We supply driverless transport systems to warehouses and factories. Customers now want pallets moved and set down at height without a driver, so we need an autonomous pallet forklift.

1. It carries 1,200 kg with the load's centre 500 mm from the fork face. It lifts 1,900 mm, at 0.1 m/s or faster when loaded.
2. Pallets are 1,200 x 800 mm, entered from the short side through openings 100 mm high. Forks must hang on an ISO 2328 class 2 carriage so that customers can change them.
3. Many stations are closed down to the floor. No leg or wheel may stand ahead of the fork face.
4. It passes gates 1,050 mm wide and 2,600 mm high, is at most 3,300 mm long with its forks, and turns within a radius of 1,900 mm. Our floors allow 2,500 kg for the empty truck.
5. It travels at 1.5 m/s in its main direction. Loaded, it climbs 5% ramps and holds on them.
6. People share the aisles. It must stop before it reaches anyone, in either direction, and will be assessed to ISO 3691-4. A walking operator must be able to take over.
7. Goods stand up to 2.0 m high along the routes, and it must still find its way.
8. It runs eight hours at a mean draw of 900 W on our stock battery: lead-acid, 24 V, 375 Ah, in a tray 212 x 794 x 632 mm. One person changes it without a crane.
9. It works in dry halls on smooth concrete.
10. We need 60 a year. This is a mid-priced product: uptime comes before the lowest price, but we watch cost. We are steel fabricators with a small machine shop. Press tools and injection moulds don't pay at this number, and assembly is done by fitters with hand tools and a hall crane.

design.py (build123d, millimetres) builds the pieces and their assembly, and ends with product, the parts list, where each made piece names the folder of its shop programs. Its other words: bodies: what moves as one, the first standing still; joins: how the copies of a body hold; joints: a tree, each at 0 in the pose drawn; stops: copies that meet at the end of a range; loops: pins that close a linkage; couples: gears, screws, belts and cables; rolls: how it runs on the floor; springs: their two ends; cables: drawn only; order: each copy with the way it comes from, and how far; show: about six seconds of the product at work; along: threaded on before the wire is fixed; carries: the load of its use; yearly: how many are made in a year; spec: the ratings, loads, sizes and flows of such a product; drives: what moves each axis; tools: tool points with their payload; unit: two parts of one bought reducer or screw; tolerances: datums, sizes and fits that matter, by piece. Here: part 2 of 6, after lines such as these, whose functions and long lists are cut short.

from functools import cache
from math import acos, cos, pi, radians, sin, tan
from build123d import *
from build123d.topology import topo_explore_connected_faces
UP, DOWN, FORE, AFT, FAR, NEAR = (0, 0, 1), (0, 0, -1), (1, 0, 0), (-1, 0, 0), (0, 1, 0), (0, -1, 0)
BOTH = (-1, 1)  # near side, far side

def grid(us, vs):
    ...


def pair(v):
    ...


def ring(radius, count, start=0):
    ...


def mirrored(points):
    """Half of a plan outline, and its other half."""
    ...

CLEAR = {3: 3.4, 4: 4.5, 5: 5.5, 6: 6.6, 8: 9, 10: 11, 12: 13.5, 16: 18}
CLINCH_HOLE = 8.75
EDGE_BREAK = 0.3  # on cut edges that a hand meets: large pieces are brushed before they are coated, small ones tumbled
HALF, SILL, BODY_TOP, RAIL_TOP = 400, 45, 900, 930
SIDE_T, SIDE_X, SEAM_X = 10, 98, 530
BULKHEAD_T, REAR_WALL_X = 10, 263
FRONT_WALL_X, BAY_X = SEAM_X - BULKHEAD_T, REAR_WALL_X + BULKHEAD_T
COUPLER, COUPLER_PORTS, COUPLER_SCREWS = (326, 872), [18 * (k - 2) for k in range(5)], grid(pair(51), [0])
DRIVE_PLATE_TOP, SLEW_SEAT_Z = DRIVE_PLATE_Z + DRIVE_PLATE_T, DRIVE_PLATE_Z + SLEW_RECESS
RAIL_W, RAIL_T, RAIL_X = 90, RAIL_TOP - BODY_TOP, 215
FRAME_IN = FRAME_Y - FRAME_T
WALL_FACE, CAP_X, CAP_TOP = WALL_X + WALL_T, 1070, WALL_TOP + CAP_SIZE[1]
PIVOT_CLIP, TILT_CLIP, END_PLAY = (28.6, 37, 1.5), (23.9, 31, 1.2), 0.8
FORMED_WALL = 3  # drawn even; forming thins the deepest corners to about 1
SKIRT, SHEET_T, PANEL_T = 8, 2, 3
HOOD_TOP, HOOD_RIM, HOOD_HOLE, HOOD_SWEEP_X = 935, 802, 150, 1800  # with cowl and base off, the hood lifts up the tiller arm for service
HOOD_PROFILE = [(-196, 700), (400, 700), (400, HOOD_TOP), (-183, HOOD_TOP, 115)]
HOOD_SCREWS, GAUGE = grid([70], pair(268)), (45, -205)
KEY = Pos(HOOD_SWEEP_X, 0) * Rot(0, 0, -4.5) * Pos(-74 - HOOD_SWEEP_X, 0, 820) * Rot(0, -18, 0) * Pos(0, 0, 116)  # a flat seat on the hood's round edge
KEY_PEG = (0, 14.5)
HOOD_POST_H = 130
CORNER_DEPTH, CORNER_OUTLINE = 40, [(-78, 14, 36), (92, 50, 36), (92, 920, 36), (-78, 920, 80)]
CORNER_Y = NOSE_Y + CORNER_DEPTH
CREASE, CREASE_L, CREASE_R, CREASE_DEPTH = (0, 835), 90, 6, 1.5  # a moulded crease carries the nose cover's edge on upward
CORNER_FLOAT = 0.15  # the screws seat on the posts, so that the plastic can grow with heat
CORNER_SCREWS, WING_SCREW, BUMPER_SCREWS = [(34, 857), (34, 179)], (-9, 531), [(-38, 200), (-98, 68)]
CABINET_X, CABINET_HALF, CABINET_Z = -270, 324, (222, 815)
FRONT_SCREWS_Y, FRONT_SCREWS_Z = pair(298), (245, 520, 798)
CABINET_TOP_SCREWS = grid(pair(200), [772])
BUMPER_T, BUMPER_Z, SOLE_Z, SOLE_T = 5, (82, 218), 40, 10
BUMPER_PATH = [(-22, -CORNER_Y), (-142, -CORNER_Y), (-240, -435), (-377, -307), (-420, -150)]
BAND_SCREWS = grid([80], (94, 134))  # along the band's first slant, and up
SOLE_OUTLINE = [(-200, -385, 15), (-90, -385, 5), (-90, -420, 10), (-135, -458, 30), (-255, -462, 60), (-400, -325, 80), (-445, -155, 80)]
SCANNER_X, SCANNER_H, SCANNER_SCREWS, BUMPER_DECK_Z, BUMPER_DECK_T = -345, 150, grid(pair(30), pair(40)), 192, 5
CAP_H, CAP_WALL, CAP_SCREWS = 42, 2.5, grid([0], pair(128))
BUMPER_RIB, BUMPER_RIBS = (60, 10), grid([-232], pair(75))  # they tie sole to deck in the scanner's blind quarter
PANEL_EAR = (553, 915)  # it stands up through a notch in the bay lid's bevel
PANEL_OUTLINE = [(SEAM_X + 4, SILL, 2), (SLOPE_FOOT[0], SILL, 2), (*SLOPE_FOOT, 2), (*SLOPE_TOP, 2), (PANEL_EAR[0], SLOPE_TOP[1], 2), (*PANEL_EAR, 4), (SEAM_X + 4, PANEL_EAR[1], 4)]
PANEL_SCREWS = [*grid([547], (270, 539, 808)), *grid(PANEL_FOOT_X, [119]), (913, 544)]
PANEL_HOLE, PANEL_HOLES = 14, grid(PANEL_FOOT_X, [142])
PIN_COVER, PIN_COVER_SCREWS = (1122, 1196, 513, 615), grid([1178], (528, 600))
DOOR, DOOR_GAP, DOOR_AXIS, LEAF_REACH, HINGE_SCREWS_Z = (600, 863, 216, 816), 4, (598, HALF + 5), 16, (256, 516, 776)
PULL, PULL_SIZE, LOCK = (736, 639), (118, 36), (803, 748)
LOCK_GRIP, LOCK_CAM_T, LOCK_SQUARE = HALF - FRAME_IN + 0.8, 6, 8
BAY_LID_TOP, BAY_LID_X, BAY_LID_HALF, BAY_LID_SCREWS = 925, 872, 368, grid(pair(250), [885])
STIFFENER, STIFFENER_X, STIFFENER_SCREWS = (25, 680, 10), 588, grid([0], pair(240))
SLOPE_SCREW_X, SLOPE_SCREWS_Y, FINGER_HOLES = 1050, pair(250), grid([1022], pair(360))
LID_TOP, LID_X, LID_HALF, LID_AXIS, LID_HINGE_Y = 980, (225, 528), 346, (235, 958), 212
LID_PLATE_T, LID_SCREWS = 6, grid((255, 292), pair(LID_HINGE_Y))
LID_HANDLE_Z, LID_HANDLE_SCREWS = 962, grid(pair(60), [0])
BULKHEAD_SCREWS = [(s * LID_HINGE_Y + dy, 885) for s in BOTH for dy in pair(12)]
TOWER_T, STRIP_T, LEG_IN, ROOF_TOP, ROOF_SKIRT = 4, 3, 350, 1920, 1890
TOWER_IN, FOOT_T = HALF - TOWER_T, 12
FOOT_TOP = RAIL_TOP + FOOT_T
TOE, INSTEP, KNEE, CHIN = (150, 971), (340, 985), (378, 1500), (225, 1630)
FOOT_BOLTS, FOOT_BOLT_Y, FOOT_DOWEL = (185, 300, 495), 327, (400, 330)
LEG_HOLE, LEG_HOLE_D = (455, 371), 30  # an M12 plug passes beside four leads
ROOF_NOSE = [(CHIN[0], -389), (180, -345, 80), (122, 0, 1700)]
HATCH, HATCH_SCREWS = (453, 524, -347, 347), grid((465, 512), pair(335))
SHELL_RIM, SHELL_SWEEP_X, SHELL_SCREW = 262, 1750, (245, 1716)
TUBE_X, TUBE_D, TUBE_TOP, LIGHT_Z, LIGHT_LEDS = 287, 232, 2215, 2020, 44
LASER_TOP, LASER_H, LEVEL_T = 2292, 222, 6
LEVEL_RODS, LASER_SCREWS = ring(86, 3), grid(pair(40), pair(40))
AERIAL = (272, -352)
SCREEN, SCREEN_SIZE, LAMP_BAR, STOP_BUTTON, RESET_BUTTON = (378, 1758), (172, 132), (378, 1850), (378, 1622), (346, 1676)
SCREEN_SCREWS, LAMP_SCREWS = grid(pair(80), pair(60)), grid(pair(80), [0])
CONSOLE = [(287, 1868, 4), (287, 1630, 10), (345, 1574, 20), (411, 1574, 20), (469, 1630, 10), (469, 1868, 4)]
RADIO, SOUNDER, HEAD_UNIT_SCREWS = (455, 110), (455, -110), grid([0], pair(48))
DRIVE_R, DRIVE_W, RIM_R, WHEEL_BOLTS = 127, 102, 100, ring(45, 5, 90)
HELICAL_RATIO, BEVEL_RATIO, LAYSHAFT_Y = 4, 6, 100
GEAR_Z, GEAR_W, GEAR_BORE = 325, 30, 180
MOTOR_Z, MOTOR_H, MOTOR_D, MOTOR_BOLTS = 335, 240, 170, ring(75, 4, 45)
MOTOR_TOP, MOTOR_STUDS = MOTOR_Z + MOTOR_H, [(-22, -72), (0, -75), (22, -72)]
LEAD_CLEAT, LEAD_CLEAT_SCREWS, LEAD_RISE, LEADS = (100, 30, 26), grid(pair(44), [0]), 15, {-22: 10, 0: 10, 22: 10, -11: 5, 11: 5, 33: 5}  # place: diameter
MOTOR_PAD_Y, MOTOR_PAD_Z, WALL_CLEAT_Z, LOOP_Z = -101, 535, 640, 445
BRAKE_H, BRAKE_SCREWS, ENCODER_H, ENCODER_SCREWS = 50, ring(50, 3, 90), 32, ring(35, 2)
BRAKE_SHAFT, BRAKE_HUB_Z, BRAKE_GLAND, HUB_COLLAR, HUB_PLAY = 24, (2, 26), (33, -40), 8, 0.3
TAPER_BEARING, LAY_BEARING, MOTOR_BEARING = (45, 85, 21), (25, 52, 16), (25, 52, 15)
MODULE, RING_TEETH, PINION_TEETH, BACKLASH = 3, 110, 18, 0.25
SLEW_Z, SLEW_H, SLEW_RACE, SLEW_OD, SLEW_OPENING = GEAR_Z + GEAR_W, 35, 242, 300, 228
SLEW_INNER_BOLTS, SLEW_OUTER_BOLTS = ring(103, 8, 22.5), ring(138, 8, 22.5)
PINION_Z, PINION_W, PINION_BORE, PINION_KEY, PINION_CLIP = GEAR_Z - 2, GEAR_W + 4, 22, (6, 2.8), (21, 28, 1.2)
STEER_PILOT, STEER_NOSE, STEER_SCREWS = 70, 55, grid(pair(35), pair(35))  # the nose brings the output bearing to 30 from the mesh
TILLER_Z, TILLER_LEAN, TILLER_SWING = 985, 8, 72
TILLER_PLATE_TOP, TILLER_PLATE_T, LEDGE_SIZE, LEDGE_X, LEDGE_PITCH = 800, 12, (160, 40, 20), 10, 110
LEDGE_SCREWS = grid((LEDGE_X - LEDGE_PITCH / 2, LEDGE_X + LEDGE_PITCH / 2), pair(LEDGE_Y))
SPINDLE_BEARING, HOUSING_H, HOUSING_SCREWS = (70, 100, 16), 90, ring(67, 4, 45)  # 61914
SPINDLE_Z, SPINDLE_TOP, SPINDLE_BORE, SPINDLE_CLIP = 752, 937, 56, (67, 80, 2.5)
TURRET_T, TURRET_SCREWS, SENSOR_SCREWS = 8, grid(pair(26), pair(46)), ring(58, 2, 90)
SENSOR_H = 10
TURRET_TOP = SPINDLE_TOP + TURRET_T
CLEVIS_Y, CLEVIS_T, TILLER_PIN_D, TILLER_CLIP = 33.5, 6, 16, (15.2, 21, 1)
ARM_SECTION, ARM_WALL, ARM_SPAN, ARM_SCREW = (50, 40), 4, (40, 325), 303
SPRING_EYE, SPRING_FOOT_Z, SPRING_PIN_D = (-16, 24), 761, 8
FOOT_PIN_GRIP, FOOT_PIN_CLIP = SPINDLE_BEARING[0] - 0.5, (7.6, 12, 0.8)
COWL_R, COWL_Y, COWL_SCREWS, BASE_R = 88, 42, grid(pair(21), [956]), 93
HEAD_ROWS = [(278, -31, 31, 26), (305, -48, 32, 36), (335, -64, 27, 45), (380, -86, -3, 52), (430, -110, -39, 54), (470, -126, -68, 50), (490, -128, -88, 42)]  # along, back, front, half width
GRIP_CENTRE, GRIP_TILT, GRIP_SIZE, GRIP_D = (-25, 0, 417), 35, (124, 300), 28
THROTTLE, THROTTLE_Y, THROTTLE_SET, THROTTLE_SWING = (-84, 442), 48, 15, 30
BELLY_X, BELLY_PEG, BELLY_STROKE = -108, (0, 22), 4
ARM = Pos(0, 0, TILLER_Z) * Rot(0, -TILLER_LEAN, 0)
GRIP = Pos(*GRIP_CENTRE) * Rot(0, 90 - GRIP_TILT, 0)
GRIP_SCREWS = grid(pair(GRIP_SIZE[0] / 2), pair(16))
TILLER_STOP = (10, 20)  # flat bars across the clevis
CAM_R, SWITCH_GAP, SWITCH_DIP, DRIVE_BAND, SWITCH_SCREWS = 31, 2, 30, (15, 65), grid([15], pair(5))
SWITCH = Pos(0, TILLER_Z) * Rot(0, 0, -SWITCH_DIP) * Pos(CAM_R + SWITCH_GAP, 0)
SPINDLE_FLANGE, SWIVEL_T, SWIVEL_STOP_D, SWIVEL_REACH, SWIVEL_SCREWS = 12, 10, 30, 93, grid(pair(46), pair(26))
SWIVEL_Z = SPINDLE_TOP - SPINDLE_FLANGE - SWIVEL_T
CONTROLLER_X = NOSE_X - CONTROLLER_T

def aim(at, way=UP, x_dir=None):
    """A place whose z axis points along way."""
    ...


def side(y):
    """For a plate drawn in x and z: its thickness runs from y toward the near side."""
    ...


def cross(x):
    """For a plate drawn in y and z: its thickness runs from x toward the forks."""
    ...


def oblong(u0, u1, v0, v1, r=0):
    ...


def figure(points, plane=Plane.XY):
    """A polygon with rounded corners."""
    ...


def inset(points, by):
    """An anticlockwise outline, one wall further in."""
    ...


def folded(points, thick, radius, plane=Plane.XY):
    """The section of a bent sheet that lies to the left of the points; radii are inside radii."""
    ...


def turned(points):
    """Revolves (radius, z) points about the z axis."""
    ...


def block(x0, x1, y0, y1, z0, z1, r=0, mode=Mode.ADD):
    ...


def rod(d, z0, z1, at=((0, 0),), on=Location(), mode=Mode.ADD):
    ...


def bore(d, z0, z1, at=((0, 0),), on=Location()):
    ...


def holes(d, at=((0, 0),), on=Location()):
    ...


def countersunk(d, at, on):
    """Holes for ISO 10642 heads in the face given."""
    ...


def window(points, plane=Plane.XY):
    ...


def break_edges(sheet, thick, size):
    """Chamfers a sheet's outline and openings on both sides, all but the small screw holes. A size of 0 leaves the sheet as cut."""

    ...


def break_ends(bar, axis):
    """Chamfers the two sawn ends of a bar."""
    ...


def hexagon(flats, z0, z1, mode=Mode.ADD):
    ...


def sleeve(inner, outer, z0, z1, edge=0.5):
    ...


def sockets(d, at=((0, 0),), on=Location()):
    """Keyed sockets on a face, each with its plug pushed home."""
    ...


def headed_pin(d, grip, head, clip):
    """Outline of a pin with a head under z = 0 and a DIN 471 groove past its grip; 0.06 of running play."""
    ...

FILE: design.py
# ---------------------------------------------------------------- covers


@cache
def hood_body(wall):
    """The hood's skin, or its inside one wall further in; 3 degrees of draft."""
    sweep_axis = Axis((HOOD_SWEEP_X, 0, 0), UP)
    with BuildPart() as body:
        revolve(figure(inset(HOOD_PROFILE, wall), Plane.XZ).rotate(sweep_axis, -20), sweep_axis, 40)
        extrude(figure(inset([(-356, 650), (356, 650), (337, 1000), (-337, 1000)], wall), Plane.YZ), 400, both=True, mode=Mode.INTERSECT)
        extrude(figure(inset([(-300, 600), (135, 600), (114, 1000), (-300, 1000)], wall), Plane.XZ), 400, both=True, mode=Mode.INTERSECT)
        fillet([e for e in body.edges() if abs(e.center().Y) > 300 and e.center().Z > 720 and e.center().X < 80], 55 - wall)
        fillet([e for e in body.faces().sort_by(Axis.X)[-1].edges() if e.center().Z > 720], 12 - wall)
        with Locations(KEY * Pos(0, 0, -wall)):
            Cone(28 - wall / 2, 20 - wall / 2, 8, align=(Align.CENTER, Align.CENTER, Align.MAX))
    return body.part


def make_hood():
    with BuildPart() as hood:
        add(hood_body(0))
        add(hood_body(FORMED_WALL), mode=Mode.SUBTRACT)
        split(bisect_by=Plane.XY.offset(HOOD_RIM))
        holes(HOOD_HOLE)
        holes(52, [GAUGE])  # standard 52 mm instrument
        holes(17, HOOD_SCREWS)
        bore(22.3, -10, 0, on=KEY)  # IEC 60947-5-1 panel hole
        bore(3.2, -10, 0, [KEY_PEG], KEY)
    return hood.part


@cache
def corner_body(wall):
    with BuildPart() as body:
        extrude(figure(inset(CORNER_OUTLINE, wall), Plane.XY.offset(-SKIRT)), SKIRT + CORNER_DEPTH - CORNER_FLOAT - wall, taper=3)
        fillet(body.faces().sort_by(Axis.Z)[-1].edges(), 22 - wall)
        crease = Plane((*CREASE, CORNER_DEPTH + CREASE_R - CREASE_DEPTH))
        with BuildSketch(crease):
            SlotOverall(CREASE_L + 2 * wall, 2 * (CREASE_R + wall), rotation=90)
            split(bisect_by=Plane.YZ)
        revolve(axis=Axis(crease.origin, FAR), mode=Mode.SUBTRACT)
    return body.part


def corner_cover(hand):
    with BuildPart() as cover:
        add(corner_body(0))
        add(corner_body(FORMED_WALL), mode=Mode.SUBTRACT)
        split(bisect_by=Plane.XY.offset(CORNER_FLOAT))
        holes(25, CORNER_SCREWS[:1])  # it hangs on the top post and floats on the others
        holes(27, [CORNER_SCREWS[1], WING_SCREW, BUMPER_SCREWS[0]])
        if hand < 0:
            mirror(about=Plane.YZ, mode=Mode.REPLACE)
    return cover.part


def make_near_corner_cover():
    return corner_cover(1)


def make_far_corner_cover():
    return corner_cover(-1)


def make_nose_cover(edge=EDGE_BREAK):
    low, high = CABINET_Z
    path = mirrored([(8, -CORNER_Y), (CABINET_X + CORNER_Y - CABINET_HALF, -CORNER_Y, 60), (CABINET_X, -CABINET_HALF)])
    with BuildPart() as cover:
        extrude(folded(path, SHEET_T, 3, Plane.XY.offset(low)), high - low)
        window(oblong(-62, 30, 791, 840, 6), Plane.XZ)
        window(oblong(-48, 30, 200, 319, 6), Plane.XZ)
        for k in range(5):  # vents
            window(oblong(-40, 0, 646 + 19 * k, 656 + 19 * k, 4), Plane.XZ)
        holes(CLEAR[10] + 1, [WING_SCREW], side(0))
        window(oblong(-275, 275, 270, 775, 15), Plane.YZ)
        holes(CLINCH_HOLE, grid(FRONT_SCREWS_Y, FRONT_SCREWS_Z[:2]), cross(0))
        holes(8, grid(FRONT_SCREWS_Y, FRONT_SCREWS_Z[2:]), cross(0))
        break_edges(cover.part, SHEET_T, edge)
    return cover.part


def make_front_panel(edge=EDGE_BREAK):
    with BuildPart() as panel:
        block(*pair(CABINET_HALF - 4), CABINET_Z[0] + 6, CABINET_Z[1] - 2, 0, SHEET_T, 6)
        holes(7, grid(FRONT_SCREWS_Y, FRONT_SCREWS_Z))
        break_edges(panel.part, SHEET_T, edge)
    return panel.part


def make_cabinet_top(edge=EDGE_BREAK):
    top = CABINET_Z[1] + SHEET_T
    with BuildPart() as cover:
        extrude(folded([(CONTROLLER_X, 760), (CONTROLLER_X, top), (CABINET_X, top), (CABINET_X, 785)], SHEET_T, 2, Plane.XZ), CABINET_HALF - 2, both=True)
        bore(CLINCH_HOLE, -5, 5, grid(FRONT_SCREWS_Y, FRONT_SCREWS_Z[2:]), cross(CABINET_X))
        bore(7, -5, 5, CABINET_TOP_SCREWS, cross(CONTROLLER_X))
        break_edges(cover.part, SHEET_T, edge)
    return cover.part


def band_screws():
    """Places on the band's outer face."""
    corner = Vector(BUMPER_PATH[1])
    along = (Vector(BUMPER_PATH[2]) - corner).normalized()
    out = Vector(UP).cross(along)
    points = [corner + along * u + out * BUMPER_T + Vector(0, 0, z) for u, z in BAND_SCREWS]
    return [aim((p.X, -s * p.Y, p.Z), (out.X, -s * out.Y, 0), UP) for s in BOTH for p in points]


def make_bumper_band(edge=EDGE_BREAK):
    foot = SOLE_Z + SOLE_T
    with BuildPart() as band:
        extrude(folded(mirrored(BUMPER_PATH), BUMPER_T, 8, Plane.XY.offset(foot)), BUMPER_Z[1] - foot)
        window(oblong(-500, -120, 0, BUMPER_Z[0], 6), Plane.XZ)  # the scanner's slot
        holes(CLEAR[10] + 1, BUMPER_SCREWS, side(0))
        for place in band_screws():
            bore(6, -BUMPER_T, 0, on=place)
        break_edges(band.part, BUMPER_T, edge)
    return band.part


def make_bumper_sole(edge=EDGE_BREAK):
    with BuildPart() as plate:
        extrude(figure(mirrored(SOLE_OUTLINE)), SOLE_T)
        window(oblong(SCANNER_X - 52, 0, -52, 52, 50))
        break_edges(plate.part, SOLE_T, edge)
    return plate.part


def make_bumper_deck():
    with BuildPart() as plate:
        extrude(figure(mirrored([(-200, -415, 4), *[(*p, 9) for p in BUMPER_PATH[2:]]])), BUMPER_DECK_T)
        holes(CLEAR[5], SCANNER_SCREWS, Pos(SCANNER_X, 0))
        holes(5, CAP_SCREWS, Pos(SCANNER_X, 0))
    return plate.part


def make_bumper_rib():
    with BuildPart() as bar:
        block(*pair(BUMPER_RIB[0] / 2), *pair(BUMPER_RIB[1] / 2), 0, BUMPER_DECK_Z - SOLE_Z - SOLE_T)
    return bar.part


def scanner_cap_body(wall):
    with BuildPart() as body:
        extrude(figure(inset(oblong(-66, 66, -118, 118, 50), wall)), CAP_H - wall, taper=8)
        fillet(body.faces().sort_by(Axis.Z)[-1].edges(), 30 - wall)
    return body.part


def make_scanner_cap():
    with BuildPart() as cap:
        add(scanner_cap_body(0))
        block(-12, 12, -140, 140, 0, 4, 3)
        add(scanner_cap_body(CAP_WALL), mode=Mode.SUBTRACT)
        holes(6, CAP_SCREWS)
    return cap.part


def make_side_panel(edge=EDGE_BREAK):
    with BuildPart() as panel:
        extrude(figure(PANEL_OUTLINE), PANEL_T)
        window(oblong(DOOR[0] - DOOR_GAP, DOOR[1] + DOOR_GAP, DOOR[2] - DOOR_GAP, DOOR[3] + DOOR_GAP, 6))
        holes(CLEAR[8], PANEL_SCREWS)
        holes(PANEL_HOLE, PANEL_HOLES)
        holes(6, grid([DOOR_AXIS[0] - LEAF_REACH], HINGE_SCREWS_Z))
        break_edges(panel.part, PANEL_T, edge)
    return panel.part


def make_tilt_pin_cover():
    with BuildPart() as cover:
        block(*PIN_COVER, 0, PANEL_T, 10)
        holes(6, PIN_COVER_SCREWS)
    return cover.part


def make_door(edge=EDGE_BREAK):
    with BuildPart() as door:
        block(*DOOR, 0, PANEL_T, 4)
        window(oblong(PULL[0] - PULL_SIZE[0] / 2, PULL[0] + PULL_SIZE[0] / 2, PULL[1] - PULL_SIZE[1] / 2, PULL[1] + PULL_SIZE[1] / 2, 3))
        with BuildSketch():
            with Locations(LOCK):
                Circle(19.3 / 2)  # standard cam lock cut-out, 19 over the round and 16 over the flats
                Rectangle(16.3, 20, mode=Mode.INTERSECT)
        extrude(amount=PANEL_T, mode=Mode.SUBTRACT)
        holes(CLEAR[5], grid([DOOR_AXIS[0] + LEAF_REACH], HINGE_SCREWS_Z))
        break_edges(door.part, PANEL_T, edge)
    return door.part


def make_door_hinge_leaf(hand):
    """One leaf of a continuous hinge about z; the fixed one (hand -1) carries the pin."""
    half, knuckles, rise = (DOOR[3] - DOOR[2]) / 2, 5, DOOR_AXIS[1] - HALF
    step = 2 * half / knuckles
    with BuildPart() as leaf:
        block(*sorted((hand * 5.5, hand * 25)), -rise, 2 - rise, -half, half)
        for k in range(hand > 0, knuckles, 2):
            z0, z1 = k * step - half + 0.1, (k + 1) * step - half - 0.1
            rod(2 * rise - 0.4, z0, z1)
            block(*sorted((0, hand * 6)), -rise, 2 - rise, z0, z1)
        rod(4 if hand < 0 else 4.1, -half, half, mode=Mode.ADD if hand < 0 else Mode.SUBTRACT)
        holes(CLEAR[5], [(hand * LEAF_REACH, z - HINGE_SCREWS_Z[1]) for z in HINGE_SCREWS_Z], side(0))
    return leaf.part


def make_door_pull():
    long, high = PULL_SIZE[0] / 2, PULL_SIZE[1] / 2
    with BuildPart() as pull:
        block(*pair(long + 4), *pair(high + 4), 0, 2, 5)
        block(*pair(long - 0.1), *pair(high - 0.1), -22, 0, 3)
        extrude(figure([(-high - 0.5, -PANEL_T), (-high + 0.2, -9), (high - 0.2, -9), (high + 0.5, -PANEL_T)], Plane.YZ), 20, both=True)  # barbs
        block(*pair(long - 1.6), *pair(high - 1.6), -20.5, 2, 2, Mode.SUBTRACT)
    return pull.part


def make_lock_housing():
    with BuildPart() as lock:
        turned([(6, -17), (9.5, -17), (9.5, 0), (14, 0), (12, 3), (6, 3)])
        for s in BOTH:
            block(-10, 10, *sorted((s * 8, s * 10)), -17, 0, mode=Mode.SUBTRACT)
    return lock.part


def make_panel_nut(d, flats):
    with BuildPart() as nut:
        hexagon(flats, 0, 5)
        holes(d)
    return nut.part


def make_lock_core():
    with BuildPart() as core:
        turned([(0, -LOCK_GRIP), (5.95, -LOCK_GRIP), (5.95, 3.05), (8, 3.05), (8, 4.5), (0, 4.5)])
        block(-1, 1, -4, 4, -2, 5, mode=Mode.SUBTRACT)
        block(*pair(LOCK_SQUARE / 2), *pair(LOCK_SQUARE / 2), 0.5 - LOCK_GRIP - LOCK_CAM_T, -LOCK_GRIP, 0.5)
        bore(5, -LOCK_GRIP - LOCK_CAM_T, -14)
    return core.part


def make_lock_cam():
    with BuildPart() as cam:
        block(-12, 70, -12, 12, 0, LOCK_CAM_T, 8)
        window(oblong(*pair(LOCK_SQUARE / 2 + 0.2), *pair(LOCK_SQUARE / 2 + 0.2)))
    return cam.part


def make_bay_lid(edge=EDGE_BREAK):
    drop = HALF - BAY_LID_HALF
    with BuildPart() as lid:
        bevels = [(HALF, BAY_LID_TOP - drop), (BAY_LID_HALF, BAY_LID_TOP), (-BAY_LID_HALF, BAY_LID_TOP), (-HALF, BAY_LID_TOP - drop)]
        extrude(folded(bevels, SHEET_T, 2, Plane.YZ.offset(SEAM_X + 2)), BAY_LID_X - SEAM_X - 8)
        with Locations(*[Pos(SEAM_X, y, BAY_LID_TOP - drop) * Rot(45, 0, 0) for y in pair(HALF)]):
            Box(2 * (PANEL_EAR[0] + 3 - SEAM_X), 16, 16, mode=Mode.SUBTRACT)
        extrude(folded([(BAY_LID_X, 872), (BAY_LID_X, BAY_LID_TOP), (800, BAY_LID_TOP)], SHEET_T, 2, Plane.XZ), BAY_LID_HALF - 6, both=True)
        extrude(folded([(600, BAY_LID_TOP), (FRONT_WALL_X - SHEET_T, BAY_LID_TOP), (FRONT_WALL_X - SHEET_T, 874)], SHEET_T, 2, Plane.XZ), 300, both=True)
        bore(7, -5, 5, BAY_LID_SCREWS, cross(BAY_LID_X))
        bore(7, -5, 5, BULKHEAD_SCREWS, cross(FRONT_WALL_X))
        holes(7, STIFFENER_SCREWS, Pos(STIFFENER_X, 0))
        break_edges(lid.part, SHEET_T, edge)
    return lid.part


def make_bay_lid_stiffener():
    with BuildPart() as bar:
        Box(*STIFFENER)
        holes(6, STIFFENER_SCREWS)
    return bar.part


def make_slope_cover(edge=EDGE_BREAK):
    back = BAY_LID_X - 2 * SHEET_T
    with BuildPart() as cover:
        extrude(folded([(back, 898), (back, 862), (985, CAP_TOP), (SLOPE_SCREW_X + 12, CAP_TOP)], SHEET_T, 2, Plane.XZ), FRAME_IN - 2, both=True)
        bore(CLINCH_HOLE, -5, 5, BAY_LID_SCREWS, cross(back))
        holes(8, grid([SLOPE_SCREW_X], SLOPE_SCREWS_Y))
        holes(26, FINGER_HOLES)
        break_edges(cover.part, SHEET_T, edge)
    return cover.part


def make_battery_lid(edge=EDGE_BREAK):
    with BuildPart() as lid:
        section = [(LID_HALF, FOOT_TOP), (LID_HALF, LID_TOP), (-LID_HALF, LID_TOP), (-LID_HALF, FOOT_TOP)]
        extrude(folded(section, SHEET_T, 2, Plane.YZ.offset(LID_X[0] + 20)), LID_X[1] - LID_X[0] - 26)
        extrude(folded([(LID_X[1], FOOT_TOP + 2), (LID_X[1], LID_TOP), (LID_X[0], LID_TOP)], SHEET_T, 2, Plane.XZ), LID_HALF - 7, both=True)
        holes(7, LID_SCREWS)
        holes(6, LID_HANDLE_SCREWS, cross(0) * Pos(0, LID_HANDLE_Z))
        break_edges(lid.part, SHEET_T, edge)
    return lid.part


def make_lid_handle():
    half = LID_HANDLE_SCREWS[1][0]
    with BuildPart() as handle:
        with BuildLine(Plane.XZ):
            FilletPolyline((-half, 0), (-half, 40), (half, 40), (half, 0), radius=15)
        with BuildSketch():
            with Locations((-half, 0)):
                Circle(6)
        sweep()
        bore(5, 0, 12, LID_HANDLE_SCREWS)
    return handle.part


def make_lid_plate(edge=EDGE_BREAK):
    with BuildPart() as plate:
        block(LID_X[0], 324, -333, 333, 0, LID_PLATE_T, 4)
        countersunk(6, LID_SCREWS, Pos(0, 0, LID_PLATE_T))
        break_edges(plate.part, LID_PLATE_T, edge)
    return plate.part


def make_lid_hinge_base():
    wall, screws = REAR_WALL_X - LID_AXIS[0], BULKHEAD_SCREWS[0][1] - LID_AXIS[1]
    with BuildPart() as base:
        extrude(figure([(wall, screws - 11), (wall, -14), (8, 9, 6), (-9, 9, 8), (-9, -8, 6), (wall - 8, -36), (wall - 8, screws - 11)], Plane.XZ), 22, both=True)
        block(-20, wall, -10.1, 10.1, -18, 20, mode=Mode.SUBTRACT)
        rod(8, -22, 22, on=side(0))
        holes(CLEAR[6], grid(pair(12), [screws]), cross(0))
    return base.part


def make_lid_hinge_leaf():
    top = LID_TOP - SHEET_T - LID_AXIS[1]
    with BuildPart() as leaf:
        extrude(figure([(-9, -9, 8), (9, -9, 8), (9, top - 10, 4), (68, top - 10), (68, top), (-9, top)], Plane.XZ), 10, both=True)
        holes(8.1, on=side(0))
        holes(6, [(x - LID_AXIS[0], 0) for x, y in LID_SCREWS if y > 0])
    return leaf.part


def make_hood_post():
    with BuildPart() as post:
        hexagon(17, 0, HOOD_POST_H)
        rod(8, -10, 0)
        bore(8, HOOD_POST_H - 16, HOOD_POST_H)
    return post.part


def make_battery_gauge():
    with BuildPart() as gauge:
        turned([(0, -40), (25.8, -40), (25.8, 0), (41, 0), (40, 3), (35, 3), (33, 1), (0, 1)])
    return gauge.part


def make_key_switch():
    with BuildPart() as switch:
        turned([(0, -40), (11, -40), (11, 0), (17, 0), (15, 3), (6, 3), (6, -20), (0, -20)])
        rod(3, -2.5, 0, [KEY_PEG])
    return switch.part


def make_key():
    """In its lock core."""
    with BuildPart() as key:
        rod(11.9, -19.9, 4)
        extrude(figure([(-4, 4), (4, 4), (11, 12, 4), (11, 28, 6), (-11, 28, 6), (-11, 12, 4)], Plane.XZ), 1.25, both=True)
        holes(5, [(0, 22)], side(0))
    return key.part


# ---------------------------------------------------------------- sensor tower


def make_tower_foot():
    with BuildPart() as plate:
        block(TOE[0], SEAM_X, HALF - RAIL_W - 4, TOWER_IN, 0, FOOT_T)
        holes(14, grid(FOOT_BOLTS, [FOOT_BOLT_Y]))
        holes(10, [FOOT_DOWEL])
        holes(LEG_HOLE_D, [LEG_HOLE])
    return plate.part


def make_tower_tie():
    with BuildPart() as bar:
        block(RAIL_X - RAIL_W, RAIL_X, -HALF, HALF, 0, RAIL_T)
        break_ends(bar.part, Axis.Y)
        holes(12, grid(FOOT_BOLTS[:1], pair(FOOT_BOLT_Y)))
    return bar.part


def cheek_outline():
    return figure([(TOE[0], RAIL_TOP), (SEAM_X, RAIL_TOP), (SEAM_X, ROOF_SKIRT), (CHIN[0], ROOF_SKIRT), (*CHIN, 10), (*KNEE, 4), (*INSTEP, 30), (*TOE, 6)])


def console_openings(screw_hole):
    window(oblong(SCREEN[0] - 73, SCREEN[0] + 73, SCREEN[1] - 53, SCREEN[1] + 53, 3))
    holes(22.3, [STOP_BUTTON])  # IEC 60947-5-1 panel hole
    holes(16.3, [RESET_BUTTON, LAMP_BAR])
    holes(screw_hole, SCREEN_SCREWS, Pos(*SCREEN))
    holes(screw_hole, LAMP_SCREWS, Pos(*LAMP_BAR))


def make_near_cheek(edge=EDGE_BREAK):
    with BuildPart() as cheek:
        extrude(cheek_outline(), TOWER_T)
        console_openings(4)
        holes(7, [SHELL_SCREW])
        break_edges(cheek.part, TOWER_T, edge)
    return cheek.part


def make_far_cheek(edge=EDGE_BREAK):
    with BuildPart() as cheek:
        extrude(cheek_outline(), TOWER_T)
        holes(22.3, [STOP_BUTTON])
        holes(7, [SHELL_SCREW])
        break_edges(cheek.part, TOWER_T, edge)
    return cheek.part


def make_console_plate(edge=EDGE_BREAK):
    with BuildPart() as plate:
        extrude(figure(CONSOLE), SHEET_T)
        console_openings(5)
        break_edges(plate.part, SHEET_T, edge)
    return plate.part


def make_inner_cheek(edge=EDGE_BREAK):
    with BuildPart() as cheek:
        extrude(figure([(TOE[0], FOOT_TOP), (SEAM_X, FOOT_TOP), (SEAM_X, KNEE[1]), KNEE, (*INSTEP, 30), (*TOE, 6)]), TOWER_T)
        break_edges(cheek.part, TOWER_T, edge)
    return cheek.part


def make_leg_front():
    with BuildPart() as strip:
        extrude(folded([(KNEE[0], KNEE[1] - 0.5), (*INSTEP, 30), TOE, (TOE[0], FOOT_TOP)], STRIP_T, 3), TOWER_IN - LEG_IN - TOWER_T)
    return strip.part


def make_leg_back():
    with BuildPart() as strip:
        block(*pair((TOWER_IN - LEG_IN - TOWER_T) / 2), FOOT_TOP, KNEE[1], 0, TOWER_T)
    return strip.part


def make_head_tray(edge=EDGE_BREAK):
    lip = Vector(*CHIN) + (Vector(*KNEE) - Vector(*CHIN)).normalized() * 28
    under_roof = ROOF_TOP - TOWER_T
    with BuildPart() as tray:
        extrude(folded([(lip.X, lip.Y), KNEE, (SEAM_X, KNEE[1]), (SEAM_X, under_roof)], STRIP_T, 3, Plane.XZ), TOWER_IN, both=True)
        chamfer(tray.edges().filter_by(Axis.X).group_by(Axis.Z)[-1], 6)
        holes(LEG_HOLE_D, grid(LEG_HOLE[:1], pair(LEG_HOLE[1])))
        holes(8, [(0, 0), *ring(16, 6)], Pos(*SOUNDER))
        for unit in (RADIO, SOUNDER):
            holes(CLEAR[5], HEAD_UNIT_SCREWS, Pos(*unit))
        break_edges(tray.part, STRIP_T, edge)
    return tray.part


def make_roof(edge=EDGE_BREAK):
    with BuildPart() as roof:
        section = [(HALF, ROOF_SKIRT), (HALF, ROOF_TOP), (-HALF, ROOF_TOP), (-HALF, ROOF_SKIRT)]
        extrude(folded(section, TOWER_T, 5, Plane.YZ.offset(CHIN[0])), SEAM_X - CHIN[0])
        extrude(figure(mirrored(ROOF_NOSE), Plane.XY.offset(ROOF_TOP - TOWER_T)), TOWER_T)
        window(oblong(HATCH[0] + 8, HATCH[1] - 8, HATCH[2] + 26, HATCH[3] - 26, 8))
        holes(4, HATCH_SCREWS)
        holes(60, [(TUBE_X, 0)])
        holes(12.5, [AERIAL])
        holes(CLEAR[10], LEVEL_RODS, Pos(TUBE_X, 0))
        break_edges(roof.part, TOWER_T, edge)
    return roof.part


def make_roof_lip():
    with BuildPart() as lip:
        extrude(folded(mirrored(ROOF_NOSE)[::-1], STRIP_T, 3), ROOF_TOP - TOWER_T - ROOF_SKIRT)
    return lip.part


def make_roof_hatch(edge=EDGE_BREAK):
    with BuildPart() as hatch:
        block(*HATCH, 0, SHEET_T, 5)
        holes(5, HATCH_SCREWS)
        break_edges(hatch.part, SHEET_T, edge)
    return hatch.part


@cache
def shell_body(wall):
    """The head shell's skin, or its inside one wall further in; it is drawn off its tool along x."""
    sweep_axis = Axis((SHELL_SWEEP_X, 0, 0), UP)
    with BuildPart() as body:
        revolve(figure(inset([(-72, 1540), (500, 1540), (500, 1950), (104, 1950)], wall), Plane.XZ).rotate(sweep_axis, -25), sweep_axis, 50)
        extrude(figure(inset([(-60, 1782), (330, 1580), (330, 1893), (-60, 1872)], wall), Plane.XZ), 450, both=True, mode=Mode.INTERSECT)
        extrude(figure(inset([(-100, -374), (360, -399), (360, 399), (-100, 374)], wall)), 2000, mode=Mode.INTERSECT)
        fillet([e for e in body.faces().filter_by(GeomType.CONE)[0].edges() if abs(e.center().Y) > 300], 90 - wall)
        fillet([e for e in body.faces().sort_by(Axis.Z)[0].edges() if e.center().X < 310], 30 - wall)
        fillet([e for e in body.faces().sort_by(Axis.Z)[-1].edges() if e.center().X < 310], 12 - wall)
    return body.part


def make_head_shell():
    with BuildPart() as shell:
        add(shell_body(0))
        add(shell_body(FORMED_WALL), mode=Mode.SUBTRACT)
        split(bisect_by=Plane.YZ.offset(SHELL_RIM), keep=Keep.BOTTOM)
        holes(9, [SHELL_SCREW], side(0))
    return shell.part


def make_shell_insert():
    with BuildPart() as insert:
        turned([(3, -12), (4.53, -12), (4.53, -2.8), (7, -2.8), (7, 0), (3, 0)])
    return insert.part


def make_laser_tube(edge=EDGE_BREAK):
    with BuildPart() as tube:
        revolve(figure(oblong(TUBE_D / 2 - SHEET_T, TUBE_D / 2, 0, TUBE_TOP - ROOF_TOP), Plane.XZ), Axis.Z, 359.8)
        bore(8, 0, TUBE_D, on=aim((0, 0, LIGHT_Z - ROOF_TOP), FAR))  # the light ring's lead
        break_edges(tube.part, SHEET_T, edge)
    return tube.part


def make_levelling_plate():
    with BuildPart() as plate:
        extrude(figure([(*p, 22) for p in ring(132, 3)]), LEVEL_T)
        rod(140, 0, LEVEL_T)
        holes(36)
        holes(CLEAR[10], LEVEL_RODS)
        holes(CLEAR[6], LASER_SCREWS)
    return plate.part


def make_navigation_laser():
    with BuildPart() as laser:
        block(-57, 57, -58, 58, 0, 130, 18)
        turned([(0, 130), (50, 130), (50, 150), (45, 155), (52, 206), (56, 208), (56, LASER_H, 6), (0, LASER_H)])
        rod(16, -18, 0)  # M12 socket
        bore(6, 0, 12, LASER_SCREWS)
    return laser.part

def make_light_ring():
    r = TUBE_D / 2 + 0.1
    with BuildPart() as light:
        turned([(r, -9), (r + 5, -9, 3), (r + 5, 9, 3), (r, 9)])
        with PolarLocations(r + 5, LIGHT_LEDS):
            Box(3, 9, 10)
    return light.part


def make_touchscreen():
    with BuildPart() as screen:
        block(*pair(SCREEN_SIZE[0] / 2), *pair(SCREEN_SIZE[1] / 2), 0, 5, 4)
        block(-72, 72, -52, 52, -42, 0, 3)
        block(-60, 60, -42, 48, 3, 5, mode=Mode.SUBTRACT)
        block(-60, 60, -58, -46, 5, 6, 2)  # key strip
        rod(16, -54, -42)
        holes(CLEAR[4], SCREEN_SCREWS)
    return screen.part


def make_screen_glass():
    with BuildPart() as glass:
        block(-60, 60, -42, 48, 3, 4.5)
    return glass.part


def make_lamp_bar():
    with BuildPart() as bar:
        block(-88, 88, -14, 14, 0, 5, 4)
        for x in (-49, 0, 49):
            block(x - 22, x + 22, -10, 10, 5, 9, 3)
        rod(15, -22, 0)
        holes(CLEAR[4], LAMP_SCREWS)
    return bar.part


def make_stop_button():
    with BuildPart() as button:
        turned([(0, -24), (11, -24), (11, 0), (15, 0), (15, 10), (10, 10), (10, 18), (20, 18), (20, 30, 8), (0, 32)])
    return button.part


def make_stop_collar():
    with BuildPart() as collar:
        turned([(11.15, 0), (42, 0), (42, 8, 2), (36, 8, 2), (32, 2), (11.15, 2)])
    return collar.part


def make_contact_block(thread):
    with BuildPart() as contacts:
        block(-15, 15, -15, 15, -44, 0, 3)
        bore(thread, -20, 0)
    return contacts.part


def make_reset_button():
    with BuildPart() as button:
        turned([(0, -22), (8, -22), (8, 0), (11, 0), (11, 4), (8, 4), (8, 6, 1), (0, 6)])
    return button.part


def make_radio():
    with BuildPart() as radio:
        block(-42, 42, -58, 58, 0, 36, 5)
        sockets(9, [(-28, 0)], Pos(0, 0, 36))  # for the aerial
        sockets(14, on=aim((0, 58, 19), FAR))
        bore(5, 0, 10, HEAD_UNIT_SCREWS)
    return radio.part


def make_aerial():
    with BuildPart() as aerial:
        turned([(0, -14), (6, -14), (6, 0), (9, 0), (9, 8), (5, 14), (3.5, 85, 2), (0, 85)])
    return aerial.part


def make_tower_coupler():
    """The tower's leads plug into the upper row, and the truck's into the lower."""
    with BuildPart() as coupler:
        block(-56, 56, -10, 10, 0, 4, 4)
        block(-45, 45, -20, 20, 0, 22, 3)
        sockets(14, grid(COUPLER_PORTS, pair(10)), Pos(0, 0, 22))
        holes(CLEAR[4], COUPLER_SCREWS)
    return coupler.part


def make_sounder():
    with BuildPart() as sounder:
        block(-12, 12, -58, 58, 0, 12, 8)
        rod(70, 0, 40)
        bore(50, 0, 8)
        bore(5, 0, 10, HEAD_UNIT_SCREWS)
    return sounder.part


# ---------------------------------------------------------------- drive and steering


def gear_outline(teeth):
    """Involute teeth, 20 degrees, one centred on the x axis."""
    pitch = MODULE * teeth / 2
    base, root, tip = pitch * cos(radians(20)), pitch - 1.25 * MODULE, pitch + MODULE
    start = max(base, root)

    def flank(r, tooth, hand):
        pressure = acos(base / max(r, base))
        half = (pi * MODULE / 2 - BACKLASH) / (2 * pitch) + tan(radians(20)) - radians(20) - tan(pressure) + pressure
        angle = 2 * pi * tooth / teeth + hand * half
        return (r * cos(angle), r * sin(angle))

    edges = []
    for k in range(teeth):
        for hand in BOTH:
            edges.append(Edge.make_three_point_arc(*[flank(r, k, hand) for r in (start, 0.55 * start + 0.45 * tip, tip)]))
            if start > root:
                edges.append(Edge.make_line(flank(root, k, hand), flank(start, k, hand)))
        edges += [Edge.make_line(flank(tip, k, -1), flank(tip, k, 1)), Edge.make_line(flank(root, k, 1), flank(root, k + 1, -1))]
    with BuildSketch() as sketch:
        make_face(edges)
    return sketch.sketch


def make_ring_gear():
    with BuildPart() as gear:
        extrude(gear_outline(RING_TEETH), GEAR_W)
        holes(GEAR_BORE)
        holes(CLEAR[10], SLEW_INNER_BOLTS)
    return gear.part


def make_steering_pinion():
    with BuildPart() as gear:
        extrude(gear_outline(PINION_TEETH), PINION_W)
        holes(PINION_BORE)
        block(0, PINION_BORE / 2 + PINION_KEY[1], *pair(PINION_KEY[0] / 2), 0, PINION_W, mode=Mode.SUBTRACT)  # DIN 6885 keyway
    return gear.part


def make_gearbox_housing():
    """Its spigot centres both the ring gear and the slewing bearing's inner ring."""
    axle, layshaft = aim((0, 0, DRIVE_R), FAR), [(0, LAYSHAFT_Y)]
    spigot, well, top = (GEAR_BORE - 0.06) / 2, MOTOR_D / 2 + 0.5, SLEW_Z + 10
    with BuildPart() as case:
        turned([(0, 265), (118, 265, 6), (118, GEAR_Z), (spigot, GEAR_Z), (spigot, top - 1), (spigot - 1, top), (well, top), (well, MOTOR_Z), (0, MOTOR_Z)])
        rod(190, 265, 310, layshaft)
        block(-62, 62, 59, 150, 170, 266, 25)
        rod(190, 55, 166, on=axle)
        bore(172, 275, 302, layshaft)
        bore(56, 275, MOTOR_Z)
        bore(LAY_BEARING[1], 214, 275, layshaft)
        bore(36, 190, 214, layshaft)
        bore(170, 82, 140, on=axle)
        bore(TAPER_BEARING[1], 55, 161, on=axle)
        bore(10, GEAR_Z - 19, GEAR_Z, SLEW_INNER_BOLTS)
        bore(8, MOTOR_Z - 24, MOTOR_Z, MOTOR_BOLTS)
        rod(22, 166, 172, [(0, 60), (0, -30)], axle)  # drain and level plugs
        rod(14, 310, 320, [(0, 170)])  # breather
    return case.part


def make_wheel_shaft():
    """With its flange and crown wheel; z runs from the wheel's middle into the gearbox."""
    r = TAPER_BEARING[0] / 2 - 0.02
    with BuildPart() as shaft:
        turned([(0, 14), (24, 14), (24.97, 15), (24.97, 30), (60, 30), (60, 50), (r, 50), (r, 82.05), (28, 82.05), (28, 116), (52, 116), (54, 109.5),
                (78, 113.5), (78, 130), (28, 130), (28, 139.95), (r, 139.95), (r, 159), (0, 159)])
        bore(12, 30, 50, WHEEL_BOLTS)
    return shaft.part


def make_layshaft():
    """Bevel pinion below, helical wheel above."""
    r = LAY_BEARING[0] / 2 - 0.02
    with BuildPart() as shaft:
        turned([(0, 181), (9, 181), (13, 205), (16, 213), (16, 213.95), (r, 213.95), (r, 275.05), (18, 275.05), (18, 278), (79.95, 278), (79.95, 301), (0, 301)])
    return shaft.part


def make_input_pinion():
    with BuildPart() as pinion:
        sleeve(20, 39.9, 278, 301)
        block(0, 12.8, -3, 3, 278, 301, mode=Mode.SUBTRACT)  # DIN 6885 keyway
    return pinion.part


def make_motor_stator():
    with BuildPart() as motor:
        rod(MOTOR_D, 0, MOTOR_H)
        pad = side(MOTOR_PAD_Y) * Pos(0, MOTOR_PAD_Z - MOTOR_Z)
        extrude(figure(oblong(*pair(LEAD_CLEAT[0] / 2), *pair(LEAD_CLEAT[1] / 2)), Plane(pad)), -36)
        bore(5, -12, 0, LEAD_CLEAT_SCREWS, pad)
        bore(101, 22, MOTOR_H - 22)
        bore(MOTOR_BEARING[1], 7, MOTOR_H - 7)
        holes(30)
        holes(CLEAR[8], MOTOR_BOLTS)
        bore(6, MOTOR_H - 14, MOTOR_H, BRAKE_SCREWS)
        rod(12, MOTOR_H, MOTOR_H + 16, MOTOR_STUDS)
        rod(55.9, -4, 0)  # pilot
        bore(30, -4, 0)
    return motor.part


def make_motor_rotor():
    r, seat, hub = MOTOR_BEARING[0] / 2 - 0.02, (BRAKE_SHAFT + 0.02) / 2, [MOTOR_H + z for z in BRAKE_HUB_Z]
    end = MOTOR_H + BRAKE_H + ENCODER_H + HUB_COLLAR + 2
    with BuildPart() as rotor:
        turned([(0, -57), (9, -57), (10.01, -56), (10.01, -34), (r, -34), (r, 22.05), (16, 22.05), (16, 45), (50, 45), (50, MOTOR_H - 45), (16, MOTOR_H - 45),
                (16, MOTOR_H - 22.05), (r, MOTOR_H - 22.05), (r, hub[0]), (seat, hub[0]), (seat, hub[1] + 1), (seat - 1, hub[1] + 2), (5, hub[1] + 2), (5, end - 0.5), (4.5, end), (0, end)])
        block(6, 12.5, -2.99, 2.99, -55, -36)  # key 6 x 6
        block(8, 15, -3.99, 3.99, hub[0] + 1, hub[1] - 1)  # key 8 x 7
    return rotor.part


def make_traction_brake():
    """Flange, armature and magnet, drawn released."""
    with BuildPart() as brake:
        turned([(21, 0), (60, 0), (60, 6), (57, 6), (57, 16), (60, 16), (60, BRAKE_H, 3), (21, BRAKE_H), (21, 16), (45, 16), (45, 6), (21, 6)])
        sockets(10, [BRAKE_GLAND], Pos(0, 0, BRAKE_H))
        holes(CLEAR[6], BRAKE_SCREWS)
        bore(4, BRAKE_H - 10, BRAKE_H, ENCODER_SCREWS)
    return brake.part


def make_brake_disc():
    """The lined disc on its keyed hub."""
    with BuildPart() as disc:
        sleeve(BRAKE_SHAFT, 40, *BRAKE_HUB_Z, 0.3)
        sleeve(36, 88, 6.1, 15.9)
        block(0, BRAKE_SHAFT / 2 + 3.3, -4, 4, *BRAKE_HUB_Z, mode=Mode.SUBTRACT)  # DIN 6885 keyway
    return disc.part


def make_traction_encoder():
    with BuildPart() as encoder:
        rod(58, 0, ENCODER_H)
        block(-41, 41, -8, 8, 0, 4, 4)
        block(-20, 20, -32, 0, 8, 28, 2)
        sockets(14, grid(pair(11), [18]), side(-32))
        holes(16.1)
        holes(CLEAR[4], ENCODER_SCREWS)
    return encoder.part


def make_encoder_hub(shaft, journal, high):
    """The hollow shaft of an encoder of that height; a set screw in its collar locks it."""
    collar = high + HUB_PLAY
    with BuildPart() as hub:
        rod(journal, HUB_PLAY, collar)
        rod(shaft + 12, collar, collar + HUB_COLLAR)
        holes(shaft + 0.06)
        bore(4, 0, shaft + 6, on=aim((0, 0, collar + HUB_COLLAR / 2), AFT))
    return hub.part


def make_drive_rim():
    half = DRIVE_W / 2
    with BuildPart() as rim:
        turned([(25, 12), (84, 12, 8), (88, -half), (RIM_R, -half), (RIM_R, half), (88, half), (86, 30, 8), (25, 30)])
        holes(CLEAR[12], WHEEL_BOLTS)
    return rim.part


def make_drive_tyre():
    half = DRIVE_W / 2
    with BuildPart() as tyre:
        turned([(RIM_R, -half), (DRIVE_R, 2 - half, 6), (DRIVE_R, half - 2, 6), (RIM_R, half)])
    return tyre.part


def make_slewing_inner_ring():
    with BuildPart() as race:
        sleeve(GEAR_BORE, SLEW_RACE - 2, 0, SLEW_H)
        with Locations((0, 0, 20)):
            Torus(SLEW_RACE / 2, 7)
        holes(CLEAR[10], SLEW_INNER_BOLTS)
        bore(18, SLEW_H - 11, SLEW_H, SLEW_INNER_BOLTS)
    return race.part


def make_slewing_outer_ring():
    with BuildPart() as race:
        sleeve(SLEW_RACE + 2, SLEW_OD - 0.12, SLEW_SEAT_Z - SLEW_Z - SLEW_H, SLEW_SEAT_Z - SLEW_Z, 1)
        with Locations((0, 0, 20)):
            Torus(SLEW_RACE / 2, 7.03, mode=Mode.SUBTRACT)
        holes(10, SLEW_OUTER_BOLTS)
    return race.part


def steering_flange():
    """With the nose in which the shaft's two bearings sit."""
    block(-45, 45, -45, 45, 0, 10, 8)
    sleeve(30.05, STEER_PILOT - 0.06, -STEER_NOSE, 2, 1)
    holes(CLEAR[8], STEER_SCREWS)
    bore(30.05, 0, 5)
    for z in (4 - STEER_NOSE, -12):
        bore(47.1, z - 0.05, z + 12.05)


def make_steering_motor():
    with BuildPart() as motor:
        turned([(0, 10), (40, 10), (40, 95), (33, 95), (33, 102), (37, 102), (37, 235, 6), (0, 235)])
        sockets(23, on=aim((0, -36, 205), NEAR))
        steering_flange()
    return motor.part


def make_steering_encoder():
    with BuildPart() as encoder:
        turned([(0, 10), (29, 10), (29, 70, 3), (0, 70)])
        sockets(14, grid(pair(12), [0]), Pos(0, 0, 70))
        steering_flange()
    return encoder.part


def make_keyed_shaft():
    low = PINION_Z - DRIVE_PLATE_TOP
    r, groove, shoulder = PINION_BORE / 2 - 0.01, PINION_CLIP[0] / 2, low + PINION_W
    with BuildPart() as shaft:
        turned([(0, low - 4), (r - 1, low - 4), (r, low - 3), (r, low - 1.35), (groove, low - 1.35), (groove, low - 0.05), (r, low - 0.05), (r, shoulder), (15, shoulder), (15, 4), (0, 4)])
        for z in (4 - STEER_NOSE, -12):
            rod(47, z, z + 12)
        block(r - 3.5, r + 2.5, *pair(PINION_KEY[0] / 2 - 0.01), low + 2, shoulder - 4)
    return shaft.part


# ---------------------------------------------------------------- tiller


def make_tiller_plate():
    with BuildPart() as plate:
        block(-80, 95, -342, 342, 0, TILLER_PLATE_T, 10)
        holes(92)
        holes(8, [*HOUSING_SCREWS, *HOOD_SCREWS])
        holes(4, SENSOR_SCREWS)
        holes(10, LEDGE_SCREWS)
        holes(24, [GAUGE])
    return plate.part


def make_tiller_housing():
    seat, wide = (SPINDLE_BEARING[1] - 0.02) / 2, SPINDLE_BEARING[2]  # N6 seats
    with BuildPart() as housing:
        turned([(seat + 1, 0), (76.5, 0), (77, 0.5), (77, 11.5), (76.5, 12), (58, 12, 1), (58, HOUSING_H - 1), (57, HOUSING_H), (seat + 1, HOUSING_H), (seat, HOUSING_H - 1),
                (seat, HOUSING_H - wide), (seat - 4, HOUSING_H - wide), (seat - 4, wide), (seat, wide), (seat, 1)])
        holes(CLEAR[8], HOUSING_SCREWS)
    return housing.part


def make_tiller_spindle():
    seat, inner, top = (SPINDLE_BEARING[0] + 0.01) / 2, SPINDLE_BORE / 2, SPINDLE_TOP - SPINDLE_Z
    groove, shoulder, flange = TILLER_PLATE_TOP - SPINDLE_Z - 0.2, TILLER_PLATE_TOP + HOUSING_H - SPINDLE_Z, top - SPINDLE_FLANGE
    with BuildPart() as spindle:
        turned([(inner, 0), (seat - 1.5, 0), (seat - 0.5, 1), (seat - 0.5, groove - 2.65), (SPINDLE_CLIP[0] / 2, groove - 2.65), (SPINDLE_CLIP[0] / 2, groove), (seat, groove),
                (seat, shoulder), (39, shoulder), (39, flange, 2), (59.5, flange), (60, flange + 0.5), (60, top - 0.5), (59.5, top), (inner, top)])
        bore(6, flange, top, [*TURRET_SCREWS, *SWIVEL_SCREWS])
        holes(SPRING_PIN_D, [(0, SPRING_FOOT_Z - SPINDLE_Z)], side(0))
    return spindle.part


def make_tiller_sensor():
    with BuildPart() as sensor:
        rod(100, 0, SENSOR_H)
        block(-9, 9, -66, 66, 0, 4, 5)
        sockets(8, on=aim((-50, 0, SENSOR_H / 2), AFT))
        holes(76.2)
        holes(CLEAR[4], SENSOR_SCREWS)
    return sensor.part


def make_turret_plate():
    with BuildPart() as plate:
        rod(136, 0, TURRET_T)
        window(oblong(-33, 26, -26, 26, 25))  # the gas spring's rod leans out to 27 in mid swing
        countersunk(6, TURRET_SCREWS, Pos(0, 0, TURRET_T))
    return plate.part


def make_swivel_ring():
    with BuildPart() as plate:
        rod(120, 0, SWIVEL_T)
        block(-SWIVEL_REACH - 9, -50, *pair(SWIVEL_STOP_D / 2), 0, SWIVEL_T, 4)
        holes(83)
        holes(CLEAR[6], SWIVEL_SCREWS)
    return plate.part


def make_swivel_stop():
    with BuildPart() as post:
        rod(SWIVEL_STOP_D, 0, SWIVEL_Z + SWIVEL_T - TILLER_PLATE_TOP)
    return post.part


def make_clevis_lug():
    with BuildPart() as lug:
        extrude(figure([(-56, TURRET_TOP), (58, TURRET_TOP), (58, 975, 20), (32, 1023, 3), (-18, 1016, 15), (-56, 975, 6)]), CLEVIS_T)
        holes(TILLER_PIN_D, [(0, TILLER_Z)])
        holes(5, COWL_SCREWS)
        holes(CLEAR[3], SWITCH_SCREWS, SWITCH)
    return lug.part


def make_tiller_stop():
    with BuildPart() as bar:
        Box(TILLER_STOP[0], 2 * (CLEVIS_Y - CLEVIS_T), TILLER_STOP[1])
    return bar.part


def make_tiller_switch():
    """Its sensing face is x = 0."""
    with BuildPart() as sensor:
        block(0, 28, -8, 8, 0, 10, 1)
        holes(3, SWITCH_SCREWS)
    return sensor.part


def make_knuckle_plate():
    half = ARM_SECTION[0] / 2
    with BuildPart() as plate:
        extrude(figure([(-half, -half, half - 1), (half, -half, half - 1), (half, 48, 10), (12, 95, 6), (-12, 95, 6), (-half, 48, 10)]), CLEVIS_T)
        cam = figure(oblong(half - 5, CAM_R, 0, CLEVIS_T), Plane.XZ).rotate(Axis.Z, -SWITCH_DIP - TILLER_LEAN - DRIVE_BAND[1])
        revolve(cam, Axis.Z, DRIVE_BAND[1] - DRIVE_BAND[0])
        holes(TILLER_PIN_D + 2)
        holes(SPRING_PIN_D, [SPRING_EYE])
    return plate.part


def make_tiller_bush():
    inner, outer, length = TILLER_PIN_D / 2, TILLER_PIN_D / 2 + 1.02, CLEVIS_T - 1
    with BuildPart() as bush:
        turned([(inner, -length), (outer - 0.3, -length), (outer, 0.8 - length), (outer, 0), (12, 0), (12, 1), (inner, 1)])
    return bush.part


def make_tiller_pin():
    with BuildPart() as pin:
        turned(headed_pin(TILLER_PIN_D, 2 * CLEVIS_Y + END_PLAY, 3, TILLER_CLIP))
    return pin.part


def make_spring_foot_pin():
    with BuildPart() as pin:
        turned(headed_pin(SPRING_PIN_D, FOOT_PIN_GRIP, 3, FOOT_PIN_CLIP))
    return pin.part


def make_tiller_arm():
    deep, wide = ARM_SECTION[0] / 2, ARM_SECTION[1] / 2
    with BuildPart() as tube:
        block(*pair(deep), *pair(wide), *ARM_SPAN, 6)
        block(*pair(deep - ARM_WALL), *pair(wide - ARM_WALL), *ARM_SPAN, 6 - ARM_WALL, Mode.SUBTRACT)
        holes(4, [(0, ARM_SCREW)], side(0))
    return tube.part


def make_gas_spring():
    length = ((ARM * Pos(SPRING_EYE[0], 0, SPRING_EYE[1])).position - Vector(0, 0, SPRING_FOOT_Z)).length
    with BuildPart() as spring:
        rod(6, 4, length - 4)
        rod(15, 12, 125)
        rod(13, -4, 4, [(0, 0), (0, length)], side(0))
        holes(SPRING_PIN_D + 0.1, [(0, 0), (0, length)], side(0))
    return spring.part


def make_tiller_cowl():
    screws = [(x, z - TURRET_TOP) for x, z in COWL_SCREWS]
    with BuildPart() as cowl:
        revolve(figure([(0, -COWL_Y), (COWL_R, -COWL_Y, 9), (COWL_R, COWL_Y, 9), (0, COWL_Y)]), Axis.Y)
        revolve(figure([(0, 3 - COWL_Y), (COWL_R - 3, 3 - COWL_Y, 6), (COWL_R - 3, COWL_Y - 3, 6), (0, COWL_Y - 3)]), Axis.Y, mode=Mode.SUBTRACT)
        split(bisect_by=Plane.XY)
        block(-COWL_R - 1, 22, -27.5, 27.5, 0, COWL_R, 4, Mode.SUBTRACT)  # the arm's slot
        block(-COWL_R - 1, 0, -27.5, 27.5, 0, COWL_R, mode=Mode.SUBTRACT)
        for s in BOTH:
            rod(14, s * CLEVIS_Y, s * (COWL_Y - 1), screws, side(0))
        holes(6, screws, side(0))
    return cowl.part


def make_tiller_base():
    """One of the two halves of the round base."""
    screws = [(x, z - SPINDLE_TOP) for x, z in COWL_SCREWS]
    with BuildPart() as room:
        turned([(0, 0), (BASE_R - 3, 0), (BASE_R - 3, 71, 61), (0, 71)])
        block(-BASE_R, BASE_R, -BASE_R, COWL_Y + 3, TURRET_T - 3, 80, mode=Mode.SUBTRACT)
    with BuildPart() as base:
        turned([(0, 0), (BASE_R, 0), (BASE_R, 74, 64), (0, 74)])
        block(-BASE_R, BASE_R, -BASE_R, COWL_Y, TURRET_T - 0.4, 80, mode=Mode.SUBTRACT)
        block(-BASE_R, BASE_R, -BASE_R, 0.3, 0, 80, mode=Mode.SUBTRACT)
        add(room.part, mode=Mode.SUBTRACT)
        bore(138, 0, TURRET_T + 0.4)
        holes(6, screws, side(0))
        bore(12, -BASE_R, -COWL_Y - 3, screws, side(0))
    return base.part


def head_sections(rows, wall):
    return [figure(oblong(back + wall, front - wall, wall - half, half - wall, 0.3 * min(front - back, 2 * half) - wall), Plane.XY.offset(z)) for z, back, front, half in rows]


def make_tiller_head():
    deep, wide = ARM_SECTION[0] / 2 + 0.2, ARM_SECTION[1] / 2 + 0.2
    bars = grid(pair(GRIP_SIZE[0] / 2), [0])
    with BuildPart() as room:
        loft(head_sections(HEAD_ROWS[2:6], 5))
        bore(64, -60, 60, bars, GRIP * side(0))  # ribs under the handle
        for s in BOTH:
            bore(40, s * 30, s * 60, [THROTTLE], side(0))
        extrude(figure(oblong(-40, 40, -32, 32), Plane(GRIP).offset(-12)), 30, mode=Mode.SUBTRACT)
    with BuildPart() as head:
        loft(head_sections(HEAD_ROWS, 0))
        add(room.part, mode=Mode.SUBTRACT)
        block(*pair(deep), *pair(wide), HEAD_ROWS[0][0], ARM_SPAN[1], 6, Mode.SUBTRACT)
        block(-deep + 3, 0, -15, 15, ARM_SPAN[1], HEAD_ROWS[2][0] + 12, 4, Mode.SUBTRACT)  # wire way
        holes(4.8, [(0, ARM_SCREW)], side(0))
        for s in BOTH:
            bore(12, s * 28, s * 60, [(0, ARM_SCREW)], side(0))
            bore(20, s * 25, s * 60, [THROTTLE], side(0))
            bore(32, s * THROTTLE_Y, s * 60, [THROTTLE], side(0))
            extrude(figure(oblong(0, 14.3, -2.2, 2.2), Plane(side(s * THROTTLE_Y) * Pos(*THROTTLE))), 5.5, both=True, mode=Mode.SUBTRACT)  # for the throttle's lug
            x = s * GRIP_SIZE[0] / 2
            extrude(figure(oblong(x - GRIP_D / 2 - 0.2, x + GRIP_D / 2 + 0.2, -GRIP_D / 2, 50, GRIP_D / 2), Plane(GRIP * side(0))), 70, both=True, mode=Mode.SUBTRACT)
        bore(3.3, -29, 0, GRIP_SCREWS, GRIP)
        extrude(figure(oblong(-34, 34, -26, 26, 6), Plane(GRIP).offset(-7)), 30, mode=Mode.SUBTRACT)  # keypad seat
        bore(14, -16, 0, on=GRIP)
        bore(16, 455, HEAD_ROWS[-1][0], [(BELLY_X, 0)])
        bore(4.4, -6, 0, [BELLY_PEG], Pos(BELLY_X, 0, HEAD_ROWS[-1][0]))
    return head.part


def make_tiller_handle():
    with BuildPart() as handle:
        path = figure(oblong(*pair(GRIP_SIZE[0] / 2), *pair(GRIP_SIZE[1] / 2), 48)).wire()
        with BuildSketch(Plane(path @ 0, z_dir=path % 0)):
            Circle(GRIP_D / 2)
        sweep(path=path)
        holes(4.8, GRIP_SCREWS)
        bore(9.5, -1, GRIP_D, GRIP_SCREWS)
    return handle.part


def snap_shank(d, wall):
    """A slit sleeve under z = 0, whose barbs catch behind a wall."""
    r = d / 2 - 0.1
    turned([(r - 1.2, 0), (r - 1.2, -wall - 3), (r - 0.4, -wall - 3), (r + 0.7, -wall - 0.1), (r, -wall - 0.1), (r, 0)])
    for half in ((1.5, d), (d, 1.5)):
        block(*pair(half[0]), *pair(half[1]), -wall - 3, -3, mode=Mode.SUBTRACT)


def make_throttle():
    """The housing with its sensor and centring spring; a lug keys it in the head."""
    with BuildPart() as housing:
        snap_shank(20, 18)
        rod(12, -20, 0)
        rod(30, 0, 10)
        block(10.2, 14, -2, 2, -5, 0)
        bore(8.1, -10, 10)
    return housing.part


def make_throttle_wing():
    with BuildPart() as wing:
        rod(8, -9.9, 11)
        extrude(figure([(-32, 0, 5), (0, -15, 15), (32, 0, 5), (0, 15, 15)], Plane.XY.offset(10.2)), 26)
    return wing.part


def make_keypad():
    with BuildPart() as pad:
        block(-33.7, 33.7, -25.7, 25.7, 0, 7, 6)
        rod(16, 7, 11, [(-16, -12), (-16, 12), (14, 0)])  # lift, lower, horn
    return pad.part


def make_belly_switch():
    with BuildPart() as switch:
        snap_shank(16, 20)
        rod(9, -20, 0)
        rod(4, -5, 0, [BELLY_PEG])
        block(-15, 13, -35, 35, 0, 2 * BELLY_STROKE, 7)
    return switch.part


def make_belly_button():
    with BuildPart() as button:
        block(-20, 18, -40, 40, BELLY_STROKE + 0.5, 16, 12)
        fillet(button.faces().sort_by(Axis.Z)[-1].edges(), 9)
        block(-15.1, 13.1, -35.1, 35.1, 0, 3 * BELLY_STROKE, 7, Mode.SUBTRACT)
    return button.part
